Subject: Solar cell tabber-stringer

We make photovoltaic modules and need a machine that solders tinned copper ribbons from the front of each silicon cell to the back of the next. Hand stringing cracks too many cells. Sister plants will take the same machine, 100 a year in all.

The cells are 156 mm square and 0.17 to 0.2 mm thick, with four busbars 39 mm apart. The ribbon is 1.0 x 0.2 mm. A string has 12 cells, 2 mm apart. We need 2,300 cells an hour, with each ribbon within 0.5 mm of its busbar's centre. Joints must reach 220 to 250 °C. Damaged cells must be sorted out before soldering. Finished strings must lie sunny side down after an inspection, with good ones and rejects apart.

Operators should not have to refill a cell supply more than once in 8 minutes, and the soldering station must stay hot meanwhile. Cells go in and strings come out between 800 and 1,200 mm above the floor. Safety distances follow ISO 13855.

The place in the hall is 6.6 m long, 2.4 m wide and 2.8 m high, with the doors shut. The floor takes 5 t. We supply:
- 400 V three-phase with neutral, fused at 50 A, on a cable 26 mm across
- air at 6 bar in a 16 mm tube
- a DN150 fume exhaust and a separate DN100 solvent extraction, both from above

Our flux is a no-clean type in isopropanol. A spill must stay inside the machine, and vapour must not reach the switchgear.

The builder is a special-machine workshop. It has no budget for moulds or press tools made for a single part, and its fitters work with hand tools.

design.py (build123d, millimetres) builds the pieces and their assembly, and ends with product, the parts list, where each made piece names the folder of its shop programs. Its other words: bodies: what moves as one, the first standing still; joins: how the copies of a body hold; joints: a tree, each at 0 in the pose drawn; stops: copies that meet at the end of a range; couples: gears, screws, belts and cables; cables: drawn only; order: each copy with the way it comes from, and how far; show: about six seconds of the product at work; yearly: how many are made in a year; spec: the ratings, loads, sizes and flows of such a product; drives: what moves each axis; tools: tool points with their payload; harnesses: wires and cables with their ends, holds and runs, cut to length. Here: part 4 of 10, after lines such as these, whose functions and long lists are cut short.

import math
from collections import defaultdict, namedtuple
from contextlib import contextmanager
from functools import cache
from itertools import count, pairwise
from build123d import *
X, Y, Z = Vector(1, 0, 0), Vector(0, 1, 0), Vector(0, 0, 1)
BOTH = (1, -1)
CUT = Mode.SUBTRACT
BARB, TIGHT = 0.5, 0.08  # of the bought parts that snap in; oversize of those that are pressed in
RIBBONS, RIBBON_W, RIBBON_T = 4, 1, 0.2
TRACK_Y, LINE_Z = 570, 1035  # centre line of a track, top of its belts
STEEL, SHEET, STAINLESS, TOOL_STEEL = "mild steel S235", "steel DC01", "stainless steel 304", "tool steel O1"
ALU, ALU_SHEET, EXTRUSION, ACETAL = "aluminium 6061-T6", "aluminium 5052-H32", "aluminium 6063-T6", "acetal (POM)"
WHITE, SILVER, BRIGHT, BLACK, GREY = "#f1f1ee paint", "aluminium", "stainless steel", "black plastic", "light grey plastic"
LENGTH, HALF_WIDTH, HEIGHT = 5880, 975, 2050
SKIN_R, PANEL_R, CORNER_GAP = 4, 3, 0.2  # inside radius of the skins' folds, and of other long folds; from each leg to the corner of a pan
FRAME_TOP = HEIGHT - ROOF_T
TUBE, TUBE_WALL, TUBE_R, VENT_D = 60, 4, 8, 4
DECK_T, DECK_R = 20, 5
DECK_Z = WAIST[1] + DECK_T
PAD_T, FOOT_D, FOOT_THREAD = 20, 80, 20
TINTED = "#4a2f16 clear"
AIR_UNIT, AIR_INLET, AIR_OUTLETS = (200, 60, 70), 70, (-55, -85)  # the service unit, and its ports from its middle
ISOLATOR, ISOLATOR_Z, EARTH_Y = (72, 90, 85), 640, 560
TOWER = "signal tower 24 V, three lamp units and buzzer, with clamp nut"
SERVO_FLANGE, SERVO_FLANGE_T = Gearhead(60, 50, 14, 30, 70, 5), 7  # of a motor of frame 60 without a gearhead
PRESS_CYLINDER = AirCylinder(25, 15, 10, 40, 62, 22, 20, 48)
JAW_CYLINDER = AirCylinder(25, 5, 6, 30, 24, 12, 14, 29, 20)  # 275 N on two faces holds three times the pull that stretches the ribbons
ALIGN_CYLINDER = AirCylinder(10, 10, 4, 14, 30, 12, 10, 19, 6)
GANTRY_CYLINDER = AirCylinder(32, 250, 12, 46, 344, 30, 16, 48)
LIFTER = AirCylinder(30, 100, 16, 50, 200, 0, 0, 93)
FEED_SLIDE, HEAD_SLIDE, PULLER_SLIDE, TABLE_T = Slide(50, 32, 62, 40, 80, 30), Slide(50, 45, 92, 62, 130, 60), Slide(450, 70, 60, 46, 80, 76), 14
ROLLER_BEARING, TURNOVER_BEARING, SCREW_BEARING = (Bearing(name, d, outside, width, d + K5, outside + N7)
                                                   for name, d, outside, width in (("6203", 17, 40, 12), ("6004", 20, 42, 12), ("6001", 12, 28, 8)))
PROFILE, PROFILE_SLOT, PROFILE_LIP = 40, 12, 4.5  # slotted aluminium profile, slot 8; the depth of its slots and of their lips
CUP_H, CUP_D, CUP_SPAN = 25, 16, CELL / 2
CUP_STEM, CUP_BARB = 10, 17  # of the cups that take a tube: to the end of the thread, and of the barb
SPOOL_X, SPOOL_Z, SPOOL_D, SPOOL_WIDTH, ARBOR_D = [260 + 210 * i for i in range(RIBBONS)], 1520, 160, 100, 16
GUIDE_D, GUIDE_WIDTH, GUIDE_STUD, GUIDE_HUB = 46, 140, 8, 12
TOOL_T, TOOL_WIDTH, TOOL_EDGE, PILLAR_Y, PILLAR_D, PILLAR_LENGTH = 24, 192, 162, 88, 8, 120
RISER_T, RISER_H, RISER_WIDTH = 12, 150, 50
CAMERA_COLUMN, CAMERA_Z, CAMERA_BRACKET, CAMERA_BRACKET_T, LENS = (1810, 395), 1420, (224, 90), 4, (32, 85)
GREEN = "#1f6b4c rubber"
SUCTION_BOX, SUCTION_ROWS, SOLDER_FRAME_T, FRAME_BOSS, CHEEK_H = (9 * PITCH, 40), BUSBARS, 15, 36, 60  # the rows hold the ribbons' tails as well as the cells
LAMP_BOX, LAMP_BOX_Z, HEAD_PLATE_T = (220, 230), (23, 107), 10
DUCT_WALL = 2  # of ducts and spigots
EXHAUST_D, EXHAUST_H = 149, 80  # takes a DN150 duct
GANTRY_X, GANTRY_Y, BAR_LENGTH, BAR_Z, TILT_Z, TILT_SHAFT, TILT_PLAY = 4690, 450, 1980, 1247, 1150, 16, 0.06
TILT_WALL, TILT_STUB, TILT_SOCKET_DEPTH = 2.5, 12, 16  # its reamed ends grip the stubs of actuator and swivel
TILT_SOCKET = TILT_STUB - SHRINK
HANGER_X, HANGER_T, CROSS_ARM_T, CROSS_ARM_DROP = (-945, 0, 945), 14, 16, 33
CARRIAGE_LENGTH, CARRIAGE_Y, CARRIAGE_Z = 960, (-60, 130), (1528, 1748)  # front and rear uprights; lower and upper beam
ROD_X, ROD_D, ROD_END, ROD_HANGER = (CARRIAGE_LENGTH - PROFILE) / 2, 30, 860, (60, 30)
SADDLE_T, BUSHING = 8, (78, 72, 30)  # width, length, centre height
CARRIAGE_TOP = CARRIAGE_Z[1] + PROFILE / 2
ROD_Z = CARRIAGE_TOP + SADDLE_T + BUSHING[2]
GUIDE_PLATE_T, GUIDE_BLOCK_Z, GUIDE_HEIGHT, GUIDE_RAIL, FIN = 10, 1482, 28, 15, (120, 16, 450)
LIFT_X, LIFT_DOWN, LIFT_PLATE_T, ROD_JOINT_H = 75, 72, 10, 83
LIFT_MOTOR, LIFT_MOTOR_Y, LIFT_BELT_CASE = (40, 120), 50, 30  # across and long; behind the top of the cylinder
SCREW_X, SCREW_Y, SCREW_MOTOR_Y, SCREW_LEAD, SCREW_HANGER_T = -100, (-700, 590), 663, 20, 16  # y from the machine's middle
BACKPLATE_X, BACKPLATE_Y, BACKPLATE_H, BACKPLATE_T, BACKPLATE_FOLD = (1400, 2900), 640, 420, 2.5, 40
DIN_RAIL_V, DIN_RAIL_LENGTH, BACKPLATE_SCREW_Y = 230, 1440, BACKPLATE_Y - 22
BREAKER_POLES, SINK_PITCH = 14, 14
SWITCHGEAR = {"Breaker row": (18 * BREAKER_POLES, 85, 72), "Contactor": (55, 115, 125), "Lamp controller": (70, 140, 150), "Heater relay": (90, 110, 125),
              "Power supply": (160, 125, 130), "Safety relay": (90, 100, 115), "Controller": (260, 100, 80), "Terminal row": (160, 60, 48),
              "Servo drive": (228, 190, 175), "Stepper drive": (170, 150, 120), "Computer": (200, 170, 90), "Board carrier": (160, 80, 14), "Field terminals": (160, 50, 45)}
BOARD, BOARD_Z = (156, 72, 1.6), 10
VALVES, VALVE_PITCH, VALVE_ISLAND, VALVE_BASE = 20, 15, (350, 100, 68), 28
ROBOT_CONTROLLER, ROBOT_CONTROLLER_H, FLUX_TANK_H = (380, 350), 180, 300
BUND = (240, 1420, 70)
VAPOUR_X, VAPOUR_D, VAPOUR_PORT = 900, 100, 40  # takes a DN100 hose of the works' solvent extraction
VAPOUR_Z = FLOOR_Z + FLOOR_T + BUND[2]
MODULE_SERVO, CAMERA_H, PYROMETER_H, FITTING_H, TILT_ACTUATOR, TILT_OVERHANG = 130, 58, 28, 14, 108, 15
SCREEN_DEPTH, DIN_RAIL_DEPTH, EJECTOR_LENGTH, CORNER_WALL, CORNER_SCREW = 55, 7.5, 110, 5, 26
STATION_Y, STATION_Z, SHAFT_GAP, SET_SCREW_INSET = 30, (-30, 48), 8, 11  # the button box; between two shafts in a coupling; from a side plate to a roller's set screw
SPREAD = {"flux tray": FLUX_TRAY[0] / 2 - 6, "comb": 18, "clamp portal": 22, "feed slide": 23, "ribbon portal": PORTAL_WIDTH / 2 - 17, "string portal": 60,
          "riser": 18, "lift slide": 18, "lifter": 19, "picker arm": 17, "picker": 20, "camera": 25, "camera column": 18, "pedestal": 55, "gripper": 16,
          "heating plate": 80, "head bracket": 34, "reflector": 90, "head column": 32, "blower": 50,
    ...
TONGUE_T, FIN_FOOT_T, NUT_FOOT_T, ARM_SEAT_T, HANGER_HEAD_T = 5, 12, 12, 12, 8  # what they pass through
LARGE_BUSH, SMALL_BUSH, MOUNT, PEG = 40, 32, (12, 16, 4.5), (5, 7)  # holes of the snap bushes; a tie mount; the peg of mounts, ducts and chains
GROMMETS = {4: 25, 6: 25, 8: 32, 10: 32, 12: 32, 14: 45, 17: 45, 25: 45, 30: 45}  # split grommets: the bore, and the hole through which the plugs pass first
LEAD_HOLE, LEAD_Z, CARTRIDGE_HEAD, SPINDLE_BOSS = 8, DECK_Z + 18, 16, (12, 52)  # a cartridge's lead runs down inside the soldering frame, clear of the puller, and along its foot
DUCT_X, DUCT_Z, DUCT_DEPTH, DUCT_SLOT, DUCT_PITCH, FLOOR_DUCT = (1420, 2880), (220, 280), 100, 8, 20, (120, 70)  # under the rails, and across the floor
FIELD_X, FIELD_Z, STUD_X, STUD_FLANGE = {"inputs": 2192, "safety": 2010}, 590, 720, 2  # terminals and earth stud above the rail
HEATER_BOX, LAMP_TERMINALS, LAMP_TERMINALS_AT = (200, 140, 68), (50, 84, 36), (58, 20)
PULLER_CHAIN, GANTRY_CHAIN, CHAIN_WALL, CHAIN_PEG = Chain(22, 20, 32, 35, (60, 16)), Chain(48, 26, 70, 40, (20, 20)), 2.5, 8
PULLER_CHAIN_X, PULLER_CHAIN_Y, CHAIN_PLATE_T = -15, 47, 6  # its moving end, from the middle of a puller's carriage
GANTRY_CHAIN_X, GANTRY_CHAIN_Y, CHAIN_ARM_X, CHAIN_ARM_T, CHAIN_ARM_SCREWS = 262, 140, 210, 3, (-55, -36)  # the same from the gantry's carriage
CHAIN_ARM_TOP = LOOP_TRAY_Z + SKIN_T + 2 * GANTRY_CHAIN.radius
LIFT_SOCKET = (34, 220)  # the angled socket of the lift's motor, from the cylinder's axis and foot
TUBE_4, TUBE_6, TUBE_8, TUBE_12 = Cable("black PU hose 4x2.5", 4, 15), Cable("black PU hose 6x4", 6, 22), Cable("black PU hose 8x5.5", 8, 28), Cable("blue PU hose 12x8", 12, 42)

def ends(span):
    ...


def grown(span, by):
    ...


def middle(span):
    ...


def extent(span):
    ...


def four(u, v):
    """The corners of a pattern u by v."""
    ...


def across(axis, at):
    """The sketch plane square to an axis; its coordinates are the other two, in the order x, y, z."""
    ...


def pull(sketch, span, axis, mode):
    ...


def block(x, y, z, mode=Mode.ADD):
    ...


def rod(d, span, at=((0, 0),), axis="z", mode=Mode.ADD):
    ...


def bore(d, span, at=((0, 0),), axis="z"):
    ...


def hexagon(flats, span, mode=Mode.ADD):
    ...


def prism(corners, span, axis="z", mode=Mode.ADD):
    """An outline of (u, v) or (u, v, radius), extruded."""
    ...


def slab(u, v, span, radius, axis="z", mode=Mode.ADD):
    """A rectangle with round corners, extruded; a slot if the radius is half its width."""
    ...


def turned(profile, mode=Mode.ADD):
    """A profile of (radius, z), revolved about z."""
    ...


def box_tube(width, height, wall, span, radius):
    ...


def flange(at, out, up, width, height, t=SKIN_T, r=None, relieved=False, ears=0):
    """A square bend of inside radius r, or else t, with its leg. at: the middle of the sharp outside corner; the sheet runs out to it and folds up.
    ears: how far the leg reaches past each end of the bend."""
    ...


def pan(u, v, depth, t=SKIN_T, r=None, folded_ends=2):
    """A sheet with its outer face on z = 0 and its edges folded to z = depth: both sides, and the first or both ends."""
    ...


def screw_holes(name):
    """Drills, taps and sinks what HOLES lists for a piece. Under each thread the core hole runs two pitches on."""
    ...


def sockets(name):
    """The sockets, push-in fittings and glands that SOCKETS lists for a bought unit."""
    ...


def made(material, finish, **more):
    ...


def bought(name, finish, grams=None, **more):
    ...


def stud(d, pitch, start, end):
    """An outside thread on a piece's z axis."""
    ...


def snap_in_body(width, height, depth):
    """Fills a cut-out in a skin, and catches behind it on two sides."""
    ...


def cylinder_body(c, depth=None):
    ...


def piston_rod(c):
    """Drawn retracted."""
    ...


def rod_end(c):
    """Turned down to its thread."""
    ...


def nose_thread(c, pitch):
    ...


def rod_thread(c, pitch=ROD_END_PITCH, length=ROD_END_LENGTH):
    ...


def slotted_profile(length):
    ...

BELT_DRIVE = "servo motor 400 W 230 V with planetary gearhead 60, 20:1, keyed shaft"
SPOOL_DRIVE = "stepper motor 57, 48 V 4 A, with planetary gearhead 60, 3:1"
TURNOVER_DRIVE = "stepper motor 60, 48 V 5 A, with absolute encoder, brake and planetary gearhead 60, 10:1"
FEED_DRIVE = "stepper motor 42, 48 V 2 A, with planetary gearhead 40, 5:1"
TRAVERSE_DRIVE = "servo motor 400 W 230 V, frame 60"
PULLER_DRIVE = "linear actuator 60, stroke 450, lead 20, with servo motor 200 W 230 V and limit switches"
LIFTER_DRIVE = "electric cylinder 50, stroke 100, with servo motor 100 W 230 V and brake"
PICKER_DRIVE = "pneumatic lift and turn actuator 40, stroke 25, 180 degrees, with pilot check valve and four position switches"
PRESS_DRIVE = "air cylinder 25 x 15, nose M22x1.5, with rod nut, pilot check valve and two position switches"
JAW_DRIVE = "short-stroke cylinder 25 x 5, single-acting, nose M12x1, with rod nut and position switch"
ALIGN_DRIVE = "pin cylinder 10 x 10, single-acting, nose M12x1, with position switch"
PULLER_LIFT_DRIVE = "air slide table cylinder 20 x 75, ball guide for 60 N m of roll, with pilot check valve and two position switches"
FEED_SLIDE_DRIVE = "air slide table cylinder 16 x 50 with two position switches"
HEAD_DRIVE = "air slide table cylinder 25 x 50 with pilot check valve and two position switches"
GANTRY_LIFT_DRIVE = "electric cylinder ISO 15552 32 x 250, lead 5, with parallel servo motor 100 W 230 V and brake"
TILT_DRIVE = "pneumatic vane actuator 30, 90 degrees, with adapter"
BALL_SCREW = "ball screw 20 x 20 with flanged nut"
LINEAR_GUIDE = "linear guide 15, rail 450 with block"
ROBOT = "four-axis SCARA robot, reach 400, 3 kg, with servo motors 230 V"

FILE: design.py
def make_rear_upright():
    with BuildPart() as piece:
        slotted_profile(extent(CARRIAGE_Z) - PROFILE)
        screw_holes("Rear upright")
    return piece.part


def make_corner_bracket():
    with BuildPart() as piece:
        prism([(0, 0), (38, 0), (38, CORNER_WALL), (CORNER_WALL, 38), (0, 38)], 36, "y")
        block((CORNER_WALL, PROFILE), 28, (CORNER_WALL, PROFILE), CUT)
        screw_holes("Corner bracket")
    return piece.part


def make_saddle():
    # Carries two bushings on a tie
    with BuildPart() as piece:
        slab(BUSHING[0], extent(CARRIAGE_Y) + BUSHING[1], (0, SADDLE_T), 4)
        screw_holes("Saddle")
    return piece.part


def make_linear_bushing():
    with BuildPart() as piece:
        width, length, centre = BUSHING
        prism([(-width / 2, 0), (width / 2, 0), (width / 2, 22), (28, 26), (24, 2 * centre), (-24, 2 * centre), (-28, 26), (-width / 2, 22)], length, "y")
        bore(ROD_D + 0.04, length, [(0, centre)], "y")
        for s in BOTH:
            bore(45, (s * (length / 2 - 3), s * length / 2), [(0, centre)], "y")
        screw_holes("Linear bushing")
    return piece.part


def make_guide_rod():
    with BuildPart() as piece:
        rod(ROD_D, 2 * (ROD_END - 5))
    return piece.part


def make_stop_collar():
    with BuildPart() as piece:
        rod(54, (0, 20))
        bore(ROD_D, (0, 20))
    return piece.part


def hanger(t, width=ROD_HANGER[0]):
    """Hangs from a roof rail; the origin lies on the axis of what it carries."""
    half, top = width / 2, FRAME_TOP - TUBE - ROD_Z
    prism([(-half, -half, 6), (half, -half, 6), (half, top), (-half, top)], t, "y")


def make_rod_hanger():
    with BuildPart() as piece:
        hanger(ROD_HANGER[1])
        bore(ROD_D, (-ROD_HANGER[1] / 2, ROD_HANGER[1] / 2 - 5), axis="y")
        screw_holes("Rod hanger")
    return piece.part


def make_screw_hanger():
    with BuildPart() as piece:
        hanger(SCREW_HANGER_T)
        bore(SCREW_BEARING.outside - 4, SCREW_HANGER_T, axis="y")
        bore(SCREW_BEARING.seat, (-SCREW_HANGER_T / 2, SCREW_BEARING.width - SCREW_HANGER_T / 2), axis="y")
        screw_holes("Screw hanger")
    return piece.part


def make_motor_hanger():
    with BuildPart() as piece:
        hanger(SCREW_HANGER_T, SERVO_FLANGE.size + 8)
        bore(SERVO_FLANGE.pilot, SCREW_HANGER_T, axis="y")
        screw_holes("Motor hanger")
    return piece.part


def make_traverse_screw():
    with BuildPart() as piece:
        rod(20, grown(SCREW_Y, -SCREW_HANGER_T / 2))
        rod(SCREW_BEARING.bore, (SCREW_Y[0], SCREW_MOTOR_Y - SERVO_FLANGE.reach - SHAFT_GAP))
    return piece.part


def make_traverse_nut():
    with BuildPart() as piece:
        rod(36, (-45, 0))
        rod(58, (0, 10))
        bore(20.1, (-45, 10))
        screw_holes("Traverse nut")
    return piece.part


def make_nut_housing():
    with BuildPart() as piece:
        foot = CARRIAGE_TOP - ROD_Z
        half = [(52, foot), (52, foot + NUT_FOOT_T), (30, foot + NUT_FOOT_T, 8.5), (30, 30, 8)]
        prism(half + [(-u, *rest) for u, *rest in reversed(half)], PROFILE, "y")
        bore(36, PROFILE, axis="y")
        screw_holes("Nut housing")
    return piece.part


def make_guide_plate():
    with BuildPart() as piece:
        slab(60, (-31, CARRIAGE_TOP - GUIDE_BLOCK_Z), GUIDE_PLATE_T, 3, "x")
        screw_holes("Guide plate")
    return piece.part


def make_guide_rail():
    # x points from its seat toward the blocks
    with BuildPart() as piece:
        block((0, GUIDE_RAIL), GUIDE_RAIL, (0, FIN[2]))
        for s in BOTH:
            block((7, 11), (s * 5.5, s * 8), (0, FIN[2]), CUT)
        screw_holes("Guide rail")
    return piece.part


def make_guide_block():
    with BuildPart() as piece:
        block((4.5, GUIDE_HEIGHT), 34, 61)
        block((0, GUIDE_RAIL + 0.05), GUIDE_RAIL + 0.1, 61, CUT)
        for s in BOTH:
            block((7.05, 10.95), (s * 5.55, s * 8), 61)
        screw_holes("Guide block")
    return piece.part

def make_lift_fin():
    # Stands on the suction bar and carries a guide rail on its upright edge
    with BuildPart() as piece:
        foot, t, height = FIN
        prism([(0, 0), (foot, 0), (foot, FIN_FOOT_T), (foot - 34, FIN_FOOT_T, 4.5), (20, height), (0, height)], t, "y")
        screw_holes("Lift fin")
    return piece.part


def make_cylinder_plate():
    with BuildPart() as piece:
        slab(170, (CARRIAGE_Y[0] - PROFILE / 2, 32), (0, LIFT_PLATE_T), 4)
        bore(GANTRY_CYLINDER.nose, (0, LIFT_PLATE_T))
        screw_holes("Cylinder plate")
    return piece.part


def make_lift_cylinder():
    with BuildPart() as piece:
        cylinder_body(GANTRY_CYLINDER)
        for u, v in (polar(GANTRY_CYLINDER.body / 2, angle) for angle in range(0, 360, 90)):
            block((u - 3, u + 3), (v - 3, v + 3), (28 - GANTRY_CYLINDER.length, -28), CUT)
        (size, length), case = LIFT_MOTOR, LIFT_BELT_CASE - GANTRY_CYLINDER.length
        slab(GANTRY_CYLINDER.body, grown((-LIFT_MOTOR_Y, 0), GANTRY_CYLINDER.body / 2), (-GANTRY_CYLINDER.length, case), 5)
        slab(size, grown((-LIFT_MOTOR_Y,) * 2, size / 2), (case, case + length), 4)
        block((size / 2, LIFT_SOCKET[0] + 12), grown((-LIFT_MOTOR_Y,) * 2, 12), (-LIFT_SOCKET[1], 22 - LIFT_SOCKET[1]))
        screw_holes("Lift cylinder")
        sockets("Lift cylinder")
    return piece.part


def make_lift_cylinder_rod():
    with BuildPart() as piece:
        piston_rod(GANTRY_CYLINDER)
        rod_end(GANTRY_CYLINDER)
    return piece.part


def make_rod_joint():
    with BuildPart() as piece:
        slab(100, PROFILE, (0, 10), 4)
        hexagon(36, (10, 48))
        rod(18, (48, ROD_JOINT_H - 10))
        hexagon(19, (ROD_JOINT_H - 10, ROD_JOINT_H))
        screw_holes("Rod joint")
    return piece.part


def make_cable_duct():
    with BuildPart() as piece:
        box_tube(40, 40, 2, extent(CARRIAGE_Z) + PROFILE, 3)
        screw_holes("Cable duct")
    return piece.part


def make_ejector():
    with BuildPart() as piece:
        slab(EJECTOR_LENGTH, 30, (-26, 0), 3)
        block(56, (-15, -14), (-14, -3), CUT)
        screw_holes("Ejector")
        sockets("Ejector")
    return piece.part


def make_suction_bar():
    with BuildPart() as piece:
        slotted_profile(BAR_LENGTH)
        screw_holes("Suction bar")
    return piece.part


def make_profile_cap():
    with BuildPart() as piece:
        slab(PROFILE, PROFILE, (0, 4), 3)
        rod(6.8 + TIGHT, (-10, 0))
    return piece.part


def make_shaft_hanger():
    with BuildPart() as piece:
        top, web = BAR_Z - PROFILE / 2 - TILT_Z, HANGER_T / 2
        half = [(web, -22), (web, top - HANGER_HEAD_T, 7), (28, top - HANGER_HEAD_T), (28, top)]
        prism(half + [(-u, *rest) for u, *rest in reversed(half)], PROFILE, "y")
        bore(TILT_SHAFT + 2, HANGER_T, axis="x")
        screw_holes("Shaft hanger")
    return piece.part


def make_shaft_bush():
    with BuildPart() as piece:
        rod(TILT_SHAFT + 2 + TIGHT, HANGER_T)
        bore(TILT_SHAFT, HANGER_T)
    return piece.part


def make_tilt_shaft():
    # A tube: it leads the vacuum to the cross arms
    with BuildPart() as piece:
        end = HANGER_X[-1] + HANGER_T / 2 + TILT_OVERHANG
        rod(TILT_SHAFT - TILT_PLAY, 2 * end)
        bore(TILT_SHAFT - 2 * TILT_WALL, 2 * end)
        bore(TILT_SOCKET, (-end, TILT_SOCKET_DEPTH - end))
        bore(TILT_SOCKET, (end - TILT_SOCKET_DEPTH, end))
        screw_holes("Tilt shaft")
    return piece.part


def make_cross_arm():
    # Set on the shaft with anaerobic sealant; its hose fitting passes into the shaft, and pins it
    with BuildPart() as piece:
        end, under = CUP_SPAN / 2 + 8, -CROSS_ARM_DROP
        half = [(end, under), (end, under + 10), (14, under + 10, 4), (14, 14, 4)]
        prism(half + [(-u, *rest) for u, *rest in reversed(half)], CROSS_ARM_T, "x")
        bore(TILT_SHAFT, CROSS_ARM_T, axis="x")
        screw_holes("Cross arm")
    return piece.part


def make_swivel_fitting():
    # Its collar turns with the tube, but is drawn in one with it
    with BuildPart() as piece:
        r = TILT_STUB / 2
        turned([(3, -12), (r, -12), (r, 0), (9, 0), (9, FITTING_H), (3, FITTING_H)])
        sockets("Swivel fitting")
    return piece.part


def make_tilt_actuator():
    with BuildPart() as piece:
        slab(PROFILE, PROFILE, (-38, 0), 3)
        rod(48, (-90, -38))
        rod(52, (-TILT_ACTUATOR, -90))
        bore(TILT_SHAFT + 2, (-16, 0))
        bore(TILT_STUB + 0.1, (-45, -16))
        bore(30.1, (-80.05, -44.95))
        screw_holes("Tilt actuator")
        sockets("Tilt actuator")
    return piece.part


def make_tilt_actuator_rotor():
    with BuildPart() as piece:
        rod(TILT_STUB, (-45, -1))
        rod(30, (-80, -45))
    return piece.part


# ---- Electrics and air
def make_backplate():
    with BuildPart() as piece:
        pan(extent(BACKPLATE_X), (0, BACKPLATE_H), -BACKPLATE_FOLD, BACKPLATE_T)
        screw_holes("Backplate")
    return piece.part


def make_din_rail():
    with BuildPart() as piece:
        half = [(13.5, 0), (13.5, DIN_RAIL_DEPTH - 1), (17.5, DIN_RAIL_DEPTH - 1), (17.5, DIN_RAIL_DEPTH), (12.5, DIN_RAIL_DEPTH), (12.5, 1)]
        prism(half + [(-u, v) for u, v in reversed(half)], DIN_RAIL_LENGTH, "x")
    return piece.part


def rail_foot(width):
    """Snaps behind the lips of a top-hat rail EN 60715."""
    half = [(17.5, 0), (17.5, -1.05), (17.5 - BARB, -1.05), (18, -4)]
    prism(half + [(-u, v) for u, v in reversed(half)], width, "x", CUT)


def rail_unit(name, modules=1, cooled=False):
    """Sits on the rail at z = 0, with a ledge of terminals above and below. cooled: air rises through a heat sink in its back."""
    width, height, depth = SWITCHGEAR[name]
    block(width, height, (-4, 0.7 * depth))
    with GridLocations(width / modules, 0, modules, 1):
        block(width / modules - 1, 0.6 * height, (0.7 * depth, depth))
    if cooled:
        with GridLocations(SINK_PITCH, 0, width // SINK_PITCH, 1):
            block(SINK_PITCH - 3, height, (8, 0.3 * depth), CUT)
    rail_foot(width)


def make_isolator():
    # Sits in the inlet panel, with its handle outside
    with BuildPart() as piece:
        slab(ISOLATOR[0] + 32, ISOLATOR[1] + 16, (0, 10), 8)
        turned([(0, 10), (34, 10), (32, 16), (0, 16)])
        slab(16, 62, (16, 36), 6)
        bore(8, 16, [(20, 26)], "x")  # for a padlock
        snap_in_body(*ISOLATOR)
        screw_holes("Isolator")
    return piece.part


def make_breaker_row():
    with BuildPart() as piece:
        width, _, depth = SWITCHGEAR["Breaker row"]
        rail_unit("Breaker row", BREAKER_POLES)
        with GridLocations(width / BREAKER_POLES, 0, BREAKER_POLES, 1):
            block(12, (2, 8), (depth, depth + 8))
    return piece.part


def make_contactor():
    with BuildPart() as piece:
        rail_unit("Contactor")
    return piece.part


def make_lamp_controller():
    with BuildPart() as piece:
        rail_unit("Lamp controller", cooled=True)
    return piece.part


def make_heater_relay():
    with BuildPart() as piece:
        rail_unit("Heater relay", modules=3, cooled=True)
    return piece.part


def make_power_supply():
    with BuildPart() as piece:
        rail_unit("Power supply", modules=2, cooled=True)
    return piece.part


def make_safety_relay():
    with BuildPart() as piece:
        rail_unit("Safety relay", modules=4)
    return piece.part


def make_controller():
    with BuildPart() as piece:
        rail_unit("Controller", modules=8)
    return piece.part


def make_terminal_row():
    with BuildPart() as piece:
        rail_unit("Terminal row", modules=16)
    return piece.part


def make_servo_drive():
    with BuildPart() as piece:
        rail_unit("Servo drive", modules=6, cooled=True)
    return piece.part


def make_stepper_drive():
    with BuildPart() as piece:
        rail_unit("Stepper drive", modules=8, cooled=True)
    return piece.part


def make_computer():
    with BuildPart() as piece:
        rail_unit("Computer", cooled=True)
    return piece.part


def make_board_carrier():
    with BuildPart() as piece:
        width, height, depth = SWITCHGEAR["Board carrier"]
        edge, face = BOARD[1] / 2 + 0.05, BOARD_Z + BOARD[2] + 0.05
        block(width, height, (-4, depth))
        half = [(edge - 1.5, 3), (edge - 1.5, BOARD_Z), (edge, BOARD_Z), (edge, face), (edge - BARB, face), (edge + BARB, depth)]
        prism(half + [(-u, v) for u, v in reversed(half)], BOARD[0] + 0.1, "x", CUT)
        rail_foot(width)
    return piece.part


def make_interface_board():
    # Brings a track's 24 V sensors and buttons to the controller, and switches its lights and its flux heater
    with BuildPart() as piece:
        block(*BOARD[:2], (0, BOARD[2]))
    return piece.part


def make_robot_controller():
    with BuildPart() as piece:
        slab(*ROBOT_CONTROLLER, (8, ROBOT_CONTROLLER_H), 6)
        rod(24, (0, 8), four(320, 290))
        sockets("Robot controller")
    return piece.part


def make_valve_island():
    with BuildPart() as piece:
        slab(*VALVE_ISLAND[:2], (0, VALVE_BASE), 4)
        with GridLocations(VALVE_PITCH, 0, VALVES, 1):
            block(VALVE_PITCH - 2, 90, (VALVE_BASE, VALVE_ISLAND[2]))
        screw_holes("Valve island")
        sockets("Valve island")
    return piece.part


def make_flux_tank():
    with BuildPart() as piece:
        slab(220, 180, (0, 230), 25)
        fillet(piece.edges().group_by(Axis.Z)[-1], 15)
        slab(215, 175, (3, 222), 22.5, mode=CUT)
        rod(70, (230, FLUX_TANK_H))
        sockets("Flux tank")
    return piece.part


def make_flux_bund():
    # The welds that seal its corners are left undrawn
    with BuildPart() as piece:
        pan(*BUND, r=PANEL_R)
    return piece.part


def make_vapour_duct():
    # Draws the heavy vapour from the bund with its foot, and from the flux trays with its ports
    with BuildPart() as piece:
        length = HEIGHT + EXHAUST_H - VAPOUR_Z
        rod(VAPOUR_D, (0, length))
        bore(VAPOUR_D - 2 * DUCT_WALL, (0, length))
        screw_holes("Vapour duct")
    return piece.part


def make_air_service_unit():
    # Its inlet passes through the panel on z = 0
    with BuildPart() as piece:
        (length, height, depth), outlets = AIR_UNIT, [(x, 0) for x in AIR_OUTLETS]
        block(length, height, (-depth, 0))
        rod(50, (-130, 90), [(0, -38)], "y")
        rod(26, (0, 24), [(AIR_INLET, 0)])
        rod(21, (-depth - 18, -depth), outlets)
        bore(16, (-depth / 2, 24), [(AIR_INLET, 0)])
        bore(20, length - 12, [(0, -depth / 2)], "x")
        bore(TUBE_12.d, (-depth - 18, -depth / 2), outlets)
        screw_holes("Air service unit")
        sockets("Air service unit")
    return piece.part


def make_mains_gland():
    with BuildPart() as piece:
        turned([(13, -15), (20, -15), (20, 0), (26, 0), (26, 28), (20, 38), (13, 38)])
    return piece.part


def pegs(places, face=0):
    """Drive rivets or fir-tree pegs, under a face."""
    rod(PEG[0] + TIGHT, (face - PEG[1], face), places)


def peg_places(name):
    return [(s * SPREAD[name.lower()], 0) for s in BOTH]


def make_wiring_duct():
    # Drawn with its cover on; its fingers are snapped out where wires leave it
    with BuildPart() as piece:
        length, (low, high) = extent(DUCT_X), ends(extent(DUCT_Z))
        block(length, (low, high), (0, DUCT_DEPTH))
        block(length, (low + 2, high - 2), (2, DUCT_DEPTH - 2), CUT)
        with BuildSketch(across("y", high - 2)) as slots:
            with Locations((0, DUCT_DEPTH / 2)):
                with GridLocations(DUCT_PITCH, 0, length // DUCT_PITCH - 2, 1):
                    Rectangle(DUCT_SLOT, DUCT_DEPTH - 8)
                with Locations(*[(DUCT_PITCH * (i + 0.5), 0) for i in sorted(SNAPPED_OUT)]):
                    Rectangle(DUCT_PITCH, DUCT_DEPTH - 8)
        pull(slots, (high - 2, high), "y", CUT)
        pegs(peg_places("Wiring duct"))
        screw_holes("Wiring duct")
    return piece.part


def make_floor_duct():
    # From one backplate to the other, with a wall between power and control
    with BuildPart() as piece:
        length, (width, height) = 2 * (BACKPLATE_Y - BACKPLATE_FOLD - 2), FLOOR_DUCT
        block(length, width, (0, height))
        for room in ((2 - width / 2, -2), (2, width / 2 - 2)):
            block(length, room, (2, height - 2), CUT)
        pegs(peg_places("Floor duct"))
    return piece.part


def make_field_terminals():
    # The cables from the machine land on its face; its bridges share out the 24 V and put the safety contacts in series
    with BuildPart() as piece:
        width, height, depth = SWITCHGEAR["Field terminals"]
        block(width, height, (0, depth))
        pegs(peg_places("Field terminals"))
    return piece.part


def make_heater_box():
    # Its back is screwed to the foot of the soldering frame, under the belt
    with BuildPart() as piece:
        length, depth, height = HEATER_BOX
        under = DECK_Z + 2 - LEAD_Z
        slab(length, (0, depth), (under, under + height), 6)
        screw_holes("Heater box")
        sockets("Heater box")
    return piece.part


def make_lamp_terminals():
    # Its stud bonds the head plate, and through the plate's screws the reflector
    with BuildPart() as piece:
        slab(*LAMP_TERMINALS[:2], (0, LAMP_TERMINALS[2]), 4)
        rod(8, (-HEAD_PLATE_T, 0))
        sockets("Lamp terminals")
    return piece.part


def make_earth_stud():
    # Masked for coating; the lug lies between its flange and its nut
    with BuildPart() as piece:
        rod(12, (0, STUD_FLANGE))
        rod(6, (STUD_FLANGE, 16))
        hexagon(10, (5, 10))
    return piece.part


def make_tie_mount():
    with BuildPart() as piece:
        length, width, height = MOUNT
        block(length, width, (0, height))
        block(length / 2, width, (1, height - 1.5), CUT)
        pegs([(0, 0)])
    return piece.part


def make_snap_bush(hole):
    with BuildPart() as piece:
        r, under = hole / 2, -TUBE_WALL - 1
        turned([(r - 2.5, under), (r + TIGHT / 2, under), (r + TIGHT / 2, 0), (r + 2, 0), (r + 2, 1.5), (r - 1.5, 1.5), (r - 2.5, 0.5)])
    return piece.part


def make_split_grommet(inside):
    # It opens along a cut, which is left undrawn
    with BuildPart() as piece:
        r = GROMMETS[inside] / 2
        turned([(inside / 2, -DECK_T), (r + TIGHT / 2, -DECK_T), (r + TIGHT / 2, 0), (r + 2, 0), (r + 2, 2), (inside / 2, 2)])
    return piece.part


def chain_pegs(chain, travel, out):
    """In the chain's own coordinates, under its fixed and its moving end. out: how far that end stands from its place nearest the bend."""
    return Vector(travel / 2 - CHAIN_PEG, 0, 0), Vector(out - CHAIN_PEG, 0, 2 * chain.radius)


def energy_chain(chain, travel, out):
    """It lies on z = 0, and bends toward -x."""
    # Its links are drawn as one band
    bend, low, high = out / 2 - chain.spare, chain.height / 2, chain.height / 2 + 2 * chain.radius
    for wall, mode in ((0, Mode.ADD), (CHAIN_WALL, CUT)):
        half = chain.height / 2 - wall
        with BuildSketch(Plane.XZ) as band:
            with BuildLine():
                for end, z in ((travel / 2, low), (out, high)):
                    Polyline((bend, z - half), (end, z - half), (end, z + half), (bend, z + half))
                for radius in (chain.radius - half, chain.radius + half):
                    CenterArc((bend, (low + high) / 2), radius, 90, 180)
            make_face()
        extrude(band.sketch, amount=chain.width / 2 - wall, both=True, mode=mode)
    for at in chain_pegs(chain, travel, out):
        pegs([(at.X, 0)], at.Z)


def make_inner_puller_chain():
    with BuildPart() as piece:
        energy_chain(PULLER_CHAIN, PULLER_SLIDE.stroke, 0)
    return piece.part


def make_outer_puller_chain():
    with BuildPart() as piece:
        energy_chain(PULLER_CHAIN, PULLER_SLIDE.stroke, PULLER_SLIDE.stroke)
    return piece.part


def make_gantry_chain():
    with BuildPart() as piece:
        energy_chain(GANTRY_CHAIN, 2 * TRACK_Y, TRACK_Y - GANTRY_Y)
    return piece.part


def make_chain_plate():
    # Lies under the riser's screws and carries the end of a puller's chain; turned over, it serves the other hand
    with BuildPart() as piece:
        slab((-PULLER_SLIDE.table / 2 + 2, 8), (-RISER_WIDTH / 2, PULLER_CHAIN_Y + PULLER_CHAIN.width / 2), CHAIN_PLATE_T, 3)
        screw_holes("Chain plate")
    return piece.part


def make_chain_arm():
    # Stands on the carriage, and reaches over the loop tray to the end of the chain
    with BuildPart() as piece:
        t, height = CHAIN_ARM_T, CHAIN_ARM_TOP - CARRIAGE_TOP
        foot, head = grown((CARRIAGE_Y[0],) * 2, PROFILE / 2), (GANTRY_CHAIN_Y - 40, GANTRY_CHAIN_Y + 20)
        prism([(foot[0], 2 * t), (foot[1], 2 * t), (foot[1], 30, 10), (head[0] - 30, 70, 10), (head[1], height - 50, 10), (head[1], height - 2 * t),
               (head[0], height - 2 * t), (head[0], height - 40, 10), (foot[0], height - 80, 10)], (0, t), "x")
        flange((t, middle(foot), 0), -Z, -X, extent(foot), 70, t)
        flange((0, middle(head), height), Z, X, extent(head), GANTRY_CHAIN_X - CHAIN_ARM_X + GANTRY_CHAIN.width / 2 + 4, t)
        screw_holes("Chain arm")
    return piece.part


# ---- What each piece is
PIECES = {
    "Frame post": made(STEEL, WHITE),
    "Tapped post": made(STEEL, WHITE),
    "End post": made(STEEL, WHITE),
    "Mullion": made(STEEL, WHITE),
    "Ribbon long rail": made(STEEL, WHITE),
    "Solder long rail": made(STEEL, WHITE),
    "Unload long rail": made(STEEL, WHITE),
    "Cross rail": made(STEEL, WHITE),
    "Floor rail": made(STEEL, WHITE),
    "Gantry rail": made(STEEL, WHITE),
    "Drive rail": made(STEEL, WHITE),
    "Deck rail": made(STEEL, WHITE),
    "Roof rail": made(STEEL, WHITE),
    "Opening rail": made(STEEL, WHITE),
    "Opening jamb": made(STEEL, WHITE),
    "Foot pad": made(STEEL, WHITE),
    "Long foot pad": made(STEEL, WHITE),
    "Levelling foot": bought("levelling foot M20x150, pad 80, with lock nut", "chrome", 780, threads=stud(FOOT_THREAD, 2.5, 55, -45)),
    "Caster": bought("swivel caster, nylon wheel 90, stem M20, 450 kg", BLACK, 1300, threads=stud(FOOT_THREAD, 2.5, 0, -PAD_T + 1)),
    "Ribbon deck": made(STEEL, WHITE),
    "Solder deck": made(STEEL, WHITE),
    "Unload deck": made(STEEL, WHITE),
    "Ribbon cable tray": made(SHEET, WHITE),
    "Solder cable tray": made(SHEET, WHITE),
    "Unload cable tray": made(SHEET, WHITE),
    "Ribbon floor": made(SHEET, WHITE),
    "Solder floor": made(SHEET, WHITE),
    "Unload floor": made(SHEET, WHITE),
    "Ribbon lower skin front": made(SHEET, WHITE),
    "Ribbon lower skin rear": made(SHEET, WHITE),
    "Ribbon upper skin front": made(SHEET, WHITE),
    "Ribbon upper skin rear": made(SHEET, WHITE),
    "Solder lower skin front": made(SHEET, WHITE),
    "Solder lower skin rear": made(SHEET, WHITE),
    "Solder upper skin front": made(SHEET, WHITE),
    "Solder upper skin rear": made(SHEET, WHITE),
    "Unload lower skin front": made(SHEET, WHITE),
    "Unload lower skin rear": made(SHEET, WHITE),
    "Unload upper skin front": made(SHEET, WHITE),
    "Unload upper skin rear": made(SHEET, WHITE),
    "Lower end cap": made(SHEET, WHITE),
    "Upper end cap": made(SHEET, WHITE),
    "Corner filler": made(SHEET, WHITE),
    "Inlet panel": made(SHEET, WHITE),
    "Screen panel": made(SHEET, WHITE),
    "Bulkhead": made(SHEET, WHITE),
    "Light trough": made(SHEET, WHITE),
    "Ribbon roof": made(SHEET, WHITE),
    "Solder roof": made(SHEET, WHITE),
    "Unload roof": made(SHEET, WHITE),
    "Ribbon cabinet door": made(SHEET, WHITE),
    "Wide cabinet door": made(SHEET, WHITE),
    "Narrow cabinet door": made(SHEET, WHITE),
    "Unload cabinet door": made(SHEET, WHITE),
    "End door": made(SHEET, WHITE),
    "Ribbon guard door": made(SHEET, WHITE),
    "Wide guard door": made(SHEET, WHITE),
    "Narrow guard door": made(SHEET, WHITE),
    "Ribbon pane": made("acrylic", TINTED),
    "Wide pane": made("acrylic", TINTED),
    "Narrow pane": made("acrylic", TINTED),
    "Hinge pin": bought("push-in pivot pin 5 with knurled shoulder", "zinc steel", 4),
    "Flush latch": bought("flush pull latch 58 x 105 with spring clip", "nickel", 160),
    "Bow handle": bought("bow handle 16 x 240, tapped M6", "chrome", 260),
    "Door interlock": bought("coded safety door switch 24 V with holding magnets and locking coil", BLACK, 110),
    "Door catch": bought("clip-in twin magnetic catch with coded door switch 24 V", BLACK, 45),
    "Long pod front": made(SHEET, WHITE),
    "Long pod back": made(SHEET, WHITE),
    "Short pod front": made(SHEET, WHITE),
    "Short pod back": made(SHEET, WHITE),
    "Stop button": bought("emergency stop button 22, mushroom 40, 2 NC, with clamp ring", "red plastic", 70),
    "Push button": bought("push button 22, flush, 1 NO, with clamp ring", BLACK, 35),
    "Tower base": bought(TOWER, GREY, 420),
    "Green lamp unit": bought(TOWER, "#5f9c8c plastic", 90),
    "Amber lamp unit": bought(TOWER, "#f5845a plastic", 90),
    "Red lamp unit": bought(TOWER, "#f0506e plastic", 100),
    "Filter fan": bought("filter fan 255 x 255, 230 V 40 W, clip-in, with finger guard", "#e9ebee plastic", 1900),
    "Work light": bought("LED light bar 24 V 12 W, 720 long", "white plastic", 520),
    "Light curtain": bought("slim safety light curtain 24 V, type 4, resolution 14, 830 long, emitter or receiver, with drive rivets", GREY, 380),
    "Touch screen": bought("15 inch touch panel 24 V 30 W with mounting clips", BLACK, 3900),
    "Belt servo": bought(BELT_DRIVE, BLACK, 2500),
    "Belt servo shaft": bought(BELT_DRIVE, "steel", 75),
    "Spool motor": bought(SPOOL_DRIVE, BLACK, 1900),
    "Spool motor shaft": bought(SPOOL_DRIVE, "steel", 75),
    "Turnover motor": bought(TURNOVER_DRIVE, BLACK, 2900),
    "Turnover motor shaft": bought(TURNOVER_DRIVE, "steel", 75),
    "Feed motor": bought(FEED_DRIVE, BLACK, 700),
    "Feed motor shaft": bought(FEED_DRIVE, "steel", 35),
    "Traverse servo": bought(TRAVERSE_DRIVE, BLACK, 1150),
    "Traverse servo shaft": bought(TRAVERSE_DRIVE, "steel", 75),
    "Press cylinder": bought(PRESS_DRIVE, SILVER, 190, threads=nose_thread(PRESS_CYLINDER, 1.5)),
    "Press cylinder rod": bought(PRESS_DRIVE, "chrome", 55, threads=rod_thread(PRESS_CYLINDER)),
    "Jaw cylinder": bought(JAW_DRIVE, "nickel", 55, threads=nose_thread(JAW_CYLINDER, 1)),
    "Jaw cylinder rod": bought(JAW_DRIVE, "chrome", 18, threads=rod_thread(JAW_CYLINDER, 1, 12)),
    "Align cylinder": bought(ALIGN_DRIVE, "nickel", 30, threads=nose_thread(ALIGN_CYLINDER, 1)),
    "Align cylinder rod": bought(ALIGN_DRIVE, "chrome", 6, threads=rod_thread(ALIGN_CYLINDER, 0.7, 9)),
    "Lift slide": bought(PULLER_LIFT_DRIVE, SILVER, 850),
    "Lift slide table": bought(PULLER_LIFT_DRIVE, "nickel", 550),
    "Feed slide": bought(FEED_SLIDE_DRIVE, SILVER, 460),
    "Feed slide table": bought(FEED_SLIDE_DRIVE, SILVER, 220),
    "Head slide": bought(HEAD_DRIVE, SILVER, 1350),
    "Head slide table": bought(HEAD_DRIVE, SILVER, 650),
    "Linear module": bought(PULLER_DRIVE, "blackened steel", 4900),
    "Linear module carriage": bought(PULLER_DRIVE, "steel", 450),
    "Inner ring 6203": bought("BEARING 6203", "steel"),
    "Outer ring 6203": bought("BEARING 6203", "steel"),
    "Inner ring 6004": bought("BEARING 6004", "steel"),
    "Outer ring 6004": bought("BEARING 6004", "steel"),
    "Inner ring 6001": bought("BEARING 6001", "steel"),
    "Outer ring 6001": bought("BEARING 6001", "steel"),
    "Turnover coupling": bought("disc coupling 56, 14 to 20, 25 N m rated and 50 peak, with clamp hubs", SILVER, 280),
    "Screw coupling": bought("disc coupling 14 to 12 with clamp hubs", SILVER, 100),
    "Proximity switch": bought("inductive proximity switch M8, 24 V, 2 mm on all metals", "nickel", 14, threads=stud(8, 1, 0, -15)),
    "Suction cup": bought("silicone bellows cup 16 on stem M5", "#e4e2b0 plastic", 7, threads=stud(5, 0.8, 0, -5)),
    "Barbed cup": bought("silicone bellows cup 16 on through stem M5 with barb for tube 4", "#e4e2b0 plastic", 8, threads=stud(5, 0.8, 0, -CUP_STEM)),
    "Hose fitting": bought("push-in fitting M5 for two tubes 4", GREY, 9, threads=stud(5, 0.8, 0, -8)),
    "Spool wall": made(ALU, SILVER),
    "Spool arbor": made("steel C45", "blackened steel", threads=stud(ARBOR_D, 2, SPOOL_WIDTH - 4, SPOOL_WIDTH + 20)),
    "Spool nut": made(ALU, SILVER, threads=[{"male": False, "d": ARBOR_D, "pitch": 2, "from": [0, 0, 0], "to": [0, 0, 16]}]),
    "Ribbon spool": bought(f"spool {SPOOL_D} of tinned copper ribbon {RIBBON_W:.1f} x {RIBBON_T}", "tin", 5000),
    "Dancer arm": made(ALU, SILVER),
    "Shoulder screw": bought("shoulder screw ISO 7379 8 x 10, M6", "blackened steel", 12, threads=stud(6, 1, 0, -11)),
    "Guide roller": bought("grooved acetal guide roller 46 x 140 with sealed stainless bearings on stud M8", "white plastic", 260, threads=stud(GUIDE_STUD, 1.25, 0, -2 * GUIDE_STUD)),
    "Flux tray": made(STAINLESS, BRIGHT),
    "Flux heater": bought("self-adhesive silicone heater mat 24 V 40 W with thermostat and thermal fuse", "orange rubber", 30),
    "Ribbon comb": made(STAINLESS, BRIGHT),
    "Ribbon portal": made(ALU, SILVER),
    "Clamp portal": made(ALU, SILVER),
    "String portal": made(ALU, SILVER),
    "Lower clamp jaw": made(TOOL_STEEL, "steel"),
    "Upper clamp jaw": made(TOOL_STEEL, "steel"),
    "Lower blade": made(TOOL_STEEL, "steel"),
    "Upper blade": made(TOOL_STEEL, "steel"),
    "Pillar": bought(f"hardened and ground pull dowel ISO 8735 {PILLAR_D} x {PILLAR_LENGTH}, tapped M5", "steel", 45),
    "Ram bush": bought("self-lubricating bronze plain bearing 8 x 10 x 30", "bronze", 7),
    "Puller riser": made(ALU, SILVER),
    "Puller arm": made("aluminium 7075-T6", SILVER),
    "Puller jaw": made(TOOL_STEEL, "steel"),
    "Cassette motor side": made(ALU, SILVER),
    "Cassette plain side": made(ALU, SILVER),
    "Cassette bed": made(ALU, SILVER),
    "Feed motor side": made(ALU, SILVER),
    "Feed plain side": made(ALU, SILVER),
    "Feed bed": made(ALU, SILVER),
    "Small drive roller": made(STAINLESS, BRIGHT),
    "Small idler roller": made(STAINLESS, BRIGHT),
    "Roller bush": bought("flanged polymer plain bearing 10 x 12 x 10", "dark grey plastic", 1),
    "Cassette belt": bought("endless elastic polyurethane belt 25 x 1, stretched on by 3%", GREEN, 45, material="rubber PU"),
    "Feed belt": bought("endless elastic translucent polyurethane belt 140 x 1, stretched on by 3%", "white rubber", 190, material="rubber PU"),
    "Cassette": made(STAINLESS, BRIGHT),
    "Cell stack": bought("stack of 200 silicon cells 156", "#16265c plastic", 2200, prop=True),
    "Air knife": bought("flat jet air nozzle on stem M6", "blue plastic", 30, threads=stud(6, 1, 0, -9)),
    "Lifter": bought(LIFTER_DRIVE, SILVER, 1900),
    "Lifter rod": bought(LIFTER_DRIVE, "chrome", 330, threads=rod_thread(LIFTER)),
    "Lifter pad": made(ACETAL, "white plastic"),
    "Picker actuator": bought(PICKER_DRIVE, SILVER, 1500),
    "Picker ram": bought(PICKER_DRIVE, "chrome", 260),
    "Picker spindle": bought(PICKER_DRIVE, "steel", 140),
    "Picker arm": made(ALU, SILVER),
    "Pusher": made(ACETAL, "white plastic"),
    "Back light": bought("red LED back light 170 x 170, 24 V 12 W", "red plastic", 240),
    "Reject bin": made(STAINLESS, BRIGHT),
    "Camera column": made(EXTRUSION, SILVER),
    "Camera bracket": made(ALU_SHEET, SILVER),
    "Camera": bought("5 MP vision camera 24 V 4 W with lens", BLACK, 380, threads=stud(LENS[0], 0.75, 6 - LENS[1], -LENS[1])),
    "Ring light": bought("red LED ring light 130, 24 V 10 W", "red plastic", 260, threads=[{"male": False, "d": LENS[0], "pitch": 0.75, "from": [0, 0, 0], "to": [0, 0, 6]}]),
    "Pedestal": made(ALU, SILVER),
    "Robot base": bought(ROBOT, "white plastic", 7000),
    "Robot first arm": bought(ROBOT, "white plastic", 2300),
    "Robot second arm": bought(ROBOT, "white plastic", 4000),
    "Robot quill": bought(ROBOT, "chrome", 550),
    "Robot flange": bought(ROBOT, "steel", 150),
    "Gripper plate": made(ALU, SILVER),
    "Drive roller": made(ALU, SILVER),
    "Idler roller": made(ALU, SILVER),
    "Idler axle": made("steel C45", "blackened steel"),
    "Solder frame": made(ALU, SILVER),
    "Solder cheek": made(ALU, SILVER),
    "Suction box": made(ALU, SILVER),
    "Insulator": made("GPO-3 laminate", "dark red plastic"),
    "Heating plate": made(ALU, SILVER),
    "Cartridge heater": bought("cartridge heater 10 x 180, 230 V 600 W, M12 fitting, with thermocouple and thermal cut-out", BRIGHT, 85, threads=stud(12, 1, 0, -10)),
    "Suction nipple": bought("hose nipple M24x1.5 for hose 25", "brass", 60, threads=stud(24, 1.5, 0, -28)),
    "Solder belt": bought("endless perforated PTFE glass-cloth belt 184 x 0.5", "#b9a680 plastic", 600, material="fabric"),
    "Hold down roller": bought("pinch roller 30 with four silicone sponge tyres and bearings for 200 C, on stud M8", "red silicone", 130, threads=stud(GUIDE_STUD, 1.25, 0, 1 - SOLDER_FRAME_T)),
    "Head column": made(ALU, SILVER),
    "Head bracket": made(ALU_SHEET, SILVER),
    "Head plate": made(ALU, SILVER),
    "Reflector": made(STAINLESS, BRIGHT),
    "Infrared lamp": bought("quartz infrared lamp 230 V 1000 W with spring clips", "#ff9a3c plastic", 35),
    "Finger spring": made("stainless spring steel 301", BRIGHT),
    "Heat break": made("GPO-3 laminate", GREY),
    "Fume stub": made(STAINLESS, BRIGHT),
    "Lamp cut-out": bought("thermal cut-out 180 C with manual reset, stem M10", BRIGHT, 35, threads=stud(10, 1, 0, -HEAD_PLATE_T)),
    "Pyrometer": bought("infrared temperature sensor M12, 24 V", BRIGHT, 40, threads=stud(12, 1, 0, -10)),
    "Fume hood": made(SHEET, WHITE),
    "Hood duct": made(STEEL, WHITE),
    "Plenum": made(SHEET, WHITE),
    "Hose spigot": made(STEEL, WHITE),
    "Exhaust spigot": made(SHEET, WHITE),
    "Exhaust hose": bought("silicone spiral hose 70 with plain cuffs", "#b0392e rubber", 620, material="silicone"),
    "Hose clip": bought("worm-drive hose clip 60 to 80", BRIGHT, 32),
    "Hood fan": bought("axial fan 150 x 150, 230 V 35 W, 300 m3/h, with outlet spacer frame and finger guard", BLACK, 950),
    "Blower": bought("side channel blower 400 V 750 W, 145 m3/h", "grey paint", 15000),
    "Inner outlet rail": made(ALU, SILVER),
    "Outer outlet rail": made(ALU, SILVER),
    "Outlet bed": made(ALU_SHEET, SILVER),
    "Bearing plate": made(ALU, SILVER),
    "Motor plate": made(ALU, SILVER),
    "Take up plate": made(ALU, SILVER),
    "Sensor plate": made(ALU, SILVER),
    "Outlet belt": bought("endless green polyurethane belt 184 x 2", GREEN, 1800, material="rubber PU"),
    "Conveyor leg": made(STEEL, "zinc steel"),
    "Shelf": made(SHEET, WHITE),
    "Shelf bracket": made(STEEL, WHITE),
    "Sensor tongue": made(STAINLESS, BRIGHT),
    "End sensor": bought("diffuse photoelectric sensor M8, 24 V", "nickel", 20, threads=stud(8, 1, 0, -TONGUE_T)),
    "Button box": bought("control station with stop button and three push buttons, 24 V", GREY, 420),
    "Bearing post": made(ALU, SILVER),
    "Motor post": made(ALU, SILVER),
    "Turnover shaft": made("steel C45", "chrome"),
    "Turnover arm": made(ALU, SILVER),
    "Cup bar": made(ALU, SILVER),
    "Bar cover": made(ALU, SILVER),
    "Tray stand": made(SHEET, WHITE),
    "String tray": made(SHEET, WHITE),
    "Carriage upper beam": made(EXTRUSION, SILVER),
    "Carriage lower beam": made(EXTRUSION, SILVER),
    "Carriage upper tie": made(EXTRUSION, SILVER),
    "Carriage lower tie": made(EXTRUSION, SILVER),
    "Front upright": made(EXTRUSION, SILVER),
    "Rear upright": made(EXTRUSION, SILVER),
    "Corner bracket": bought("die-cast corner bracket 40 x 40", SILVER, 42),

    "Saddle": made(ALU, SILVER),
    "Linear bushing": bought("linear ball bushing 30 in block, sealed", SILVER, 740),
    "Guide rod": made("hardened shaft steel", "chrome"),
    "Stop collar": bought("clamp collar 30 with rubber buffer", BLACK, 130),
    "Rod hanger": made(ALU, SILVER),
    "Screw hanger": made(ALU, SILVER),
    "Motor hanger": made(ALU, SILVER),
    "Traverse screw": bought(BALL_SCREW, "steel", 3200),
    "Traverse nut": bought(BALL_SCREW, "steel", 380),
    "Nut housing": made(ALU, SILVER),
    "Guide plate": made(ALU, SILVER),
    "Guide rail": bought(LINEAR_GUIDE, "steel", 650),
    "Guide block": bought(LINEAR_GUIDE, "steel", 180),
    "Lift fin": made(ALU, SILVER),
    "Cylinder plate": made(ALU, SILVER),
    "Lift cylinder": bought(GANTRY_LIFT_DRIVE, SILVER, 2300),
    "Lift cylinder rod": bought(GANTRY_LIFT_DRIVE, "chrome", 330, threads=rod_thread(GANTRY_CYLINDER)),
    "Rod joint": bought("flanged floating joint M10x1.25 with lock nut", "nickel", 380),
    "Cable duct": bought("cable duct 40 x 40 with cover", GREY, 110),
    "Ejector": bought("latching vacuum ejector with check valve and pressure switch, 24 V", GREY, 260),
    "Suction bar": made(EXTRUSION, SILVER),
    "Profile cap": bought("end cap for profile 40 x 40", BLACK, 6),
    "Shaft hanger": made(ALU, SILVER),
    "Shaft bush": bought("polymer plain bearing 16 x 18 x 14", BLACK, 2),
    "Tilt shaft": made(STAINLESS, BRIGHT),
    "Cross arm": made(ALU, SILVER),
    "Swivel fitting": bought("rotary push-in fitting for tube 8", BLACK, 22),
    "Tilt actuator": bought(TILT_DRIVE, SILVER, 480),
    "Tilt actuator rotor": bought(TILT_DRIVE, "steel", 90),
    "Cross tray": made(SHEET, WHITE),
    "Loop tray": made(SHEET, WHITE),
    "Backplate": made("galvanised steel DX51D", "zinc steel"),
    "DIN rail": bought("top-hat rail EN 60715 35 x 7.5", "zinc steel", 480, material="galvanised steel DX51D"),
    "Isolator": bought("main isolator switch 400 V 63 A, 4 poles, for panel mounting, with padlock handle and sealed terminal cover", "yellow plastic", 450),
    "Breaker row": bought("circuit breakers 400 V, 14 poles on two busbars, with rail clips", "white plastic", 1750),
    "Contactor": bought("safety contactor 400 V 50 A, coil 24 V, with rail clip", "dark grey plastic", 950),
    "Lamp controller": bought("thyristor power controller 230 V 25 A with isolating relay and rail clip", BLACK, 900),
    "Heater relay": bought("three-channel solid-state relay 230 V 10 A with channel fuses, heat sink and rail clip", BLACK, 750),
    "Power supply": bought("power supply 24 V 20 A and 48 V 20 A, with fused outputs and rail clips", SILVER, 3300),
    "Safety relay": bought("modular safety relay 24 V, two channels, with rail clips", "yellow plastic", 600),
    "Controller": bought("motion PLC 24 V with input, output and thermocouple modules and rail clips", "dark grey plastic", 1400),
    "Terminal row": bought("row of finger-safe terminals IP20 with earth terminals, screwed cover and rail clips", "grey plastic", 600),
    "Servo drive": bought("six-axis servo drive 230 V 6 x 400 W with a safe stop input for each axis and rail clips", "dark grey plastic", 4400),
    "Stepper drive": bought("eight-axis stepper drive 48 V with safe stop inputs and rail clip", BLACK, 2000),
    "Computer": bought("fanless vision computer 24 V 60 W with rail clip", SILVER, 2800),
    "Board carrier": bought("carrier for boards 72 wide with rail clip", "green plastic", 110),
    "Interface board": made("FR4", "green plastic"),
    "Robot controller": bought("robot controller 230 V 1100 W on rubber feet", GREY, 7500),
    "Valve island": bought("valve island, 16 solenoid valves 24 V, 4 latching vacuum ejectors with check valves and pressure switches on a supply port of their own, and 24 sensor inputs", "grey plastic", 2400),
    "Flux tank": bought("closed polyethylene flux tank 8 L with solvent pump 24 V, return port and level switch", "white plastic", 1300),
    "Flux bund": made(STAINLESS, BRIGHT),
    "Vapour duct": made(STEEL, WHITE),
    "Air service unit": bought("filter-regulator with branch block, dump valve 24 V and pressure switch, inlet for tube 16", SILVER, 1700),
    "Mains gland": bought("cable gland M40 with clamp nut", GREY, 70),
    "Tie strip": made(SHEET, WHITE),
    "Chain plate": made(ALU, SILVER),
    "Chain arm": made(ALU_SHEET, SILVER),
    "Inner puller chain": bought(f"energy chain 17 x 15, R{PULLER_CHAIN.radius}, openable, with pegged end links", BLACK, 110),
    "Outer puller chain": bought(f"energy chain 17 x 15, R{PULLER_CHAIN.radius}, openable, with pegged end links", BLACK, 110),
    "Gantry chain": bought(f"energy chain 43 x 21, R{GANTRY_CHAIN.radius}, openable, with separators and pegged end links", BLACK, 620),
    "Wiring duct": bought("slotted wiring duct 60 x 100 with cover and drive rivets", GREY, 1300),
    "Floor duct": bought("two-compartment cable duct 120 x 70 with cover and drive rivets", GREY, 1100),
    "Field terminals": bought("row of 30 four-level spring terminals 24 V with bridges, on a rail with drive rivets", "grey plastic", 520),
    "Heater box": bought("terminal box IP65 with six fuse terminals 230 V 4 A, thermocouple terminals, glands and two sockets", SILVER, 950),
    "Lamp terminals": bought("die-cast terminal box with four ceramic fuse terminals 230 V 6.3 A and a socket, on stud M8", SILVER, 260, threads=stud(8, 1.25, 0, -HEAD_PLATE_T)),
    "Earth stud": bought("weld stud M6 with flange, toothed washer and nut", BRIGHT, 9),
    "Tie mount": bought("push-in cable tie mount for hole 5", BLACK, 1),
    **{f"Snap bush {hole}": bought(f"nylon snap bush for hole {hole}", BLACK, 4) for hole in (SMALL_BUSH, LARGE_BUSH)},
    **{f"Split grommet {inside}": bought(f"split cable grommet {inside} for hole {hole}", "black rubber", 12) for inside, hole in GROMMETS.items()},
}


# ---- The assembly sheet. The fit_ functions below fill these lists in the order of assembly, so each place and each hole stands once.
Drilling = namedtuple("Drilling", "kind at along d depth pitch")  # in the piece's coordinates; kind: drill, ream, tap, counterbore, countersink
PLACES, HOLES, BODIES = defaultdict(list), defaultdict(list), {"frame": []}
SCREWS, BODY_OF = {}, {}
SOCKETS, SNAPPED_OUT = defaultdict(list), set()  # of the bought units; the fingers of the wiring ducts
ORDER, JOINS, JOINTS, STOPS, DRIVES, COUPLES, TOOLS, CABLES = [], [], [], [], [], [], [], []


def listed(vector):
    return [round(v, 4) + 0.0 for v in vector]


def place_of(copy):
    name, _, number = copy.rpartition("-")
    return PLACES[name][int(number) - 1]


def copies(name, shape):
    return [place * shape for place in PLACES[name]]
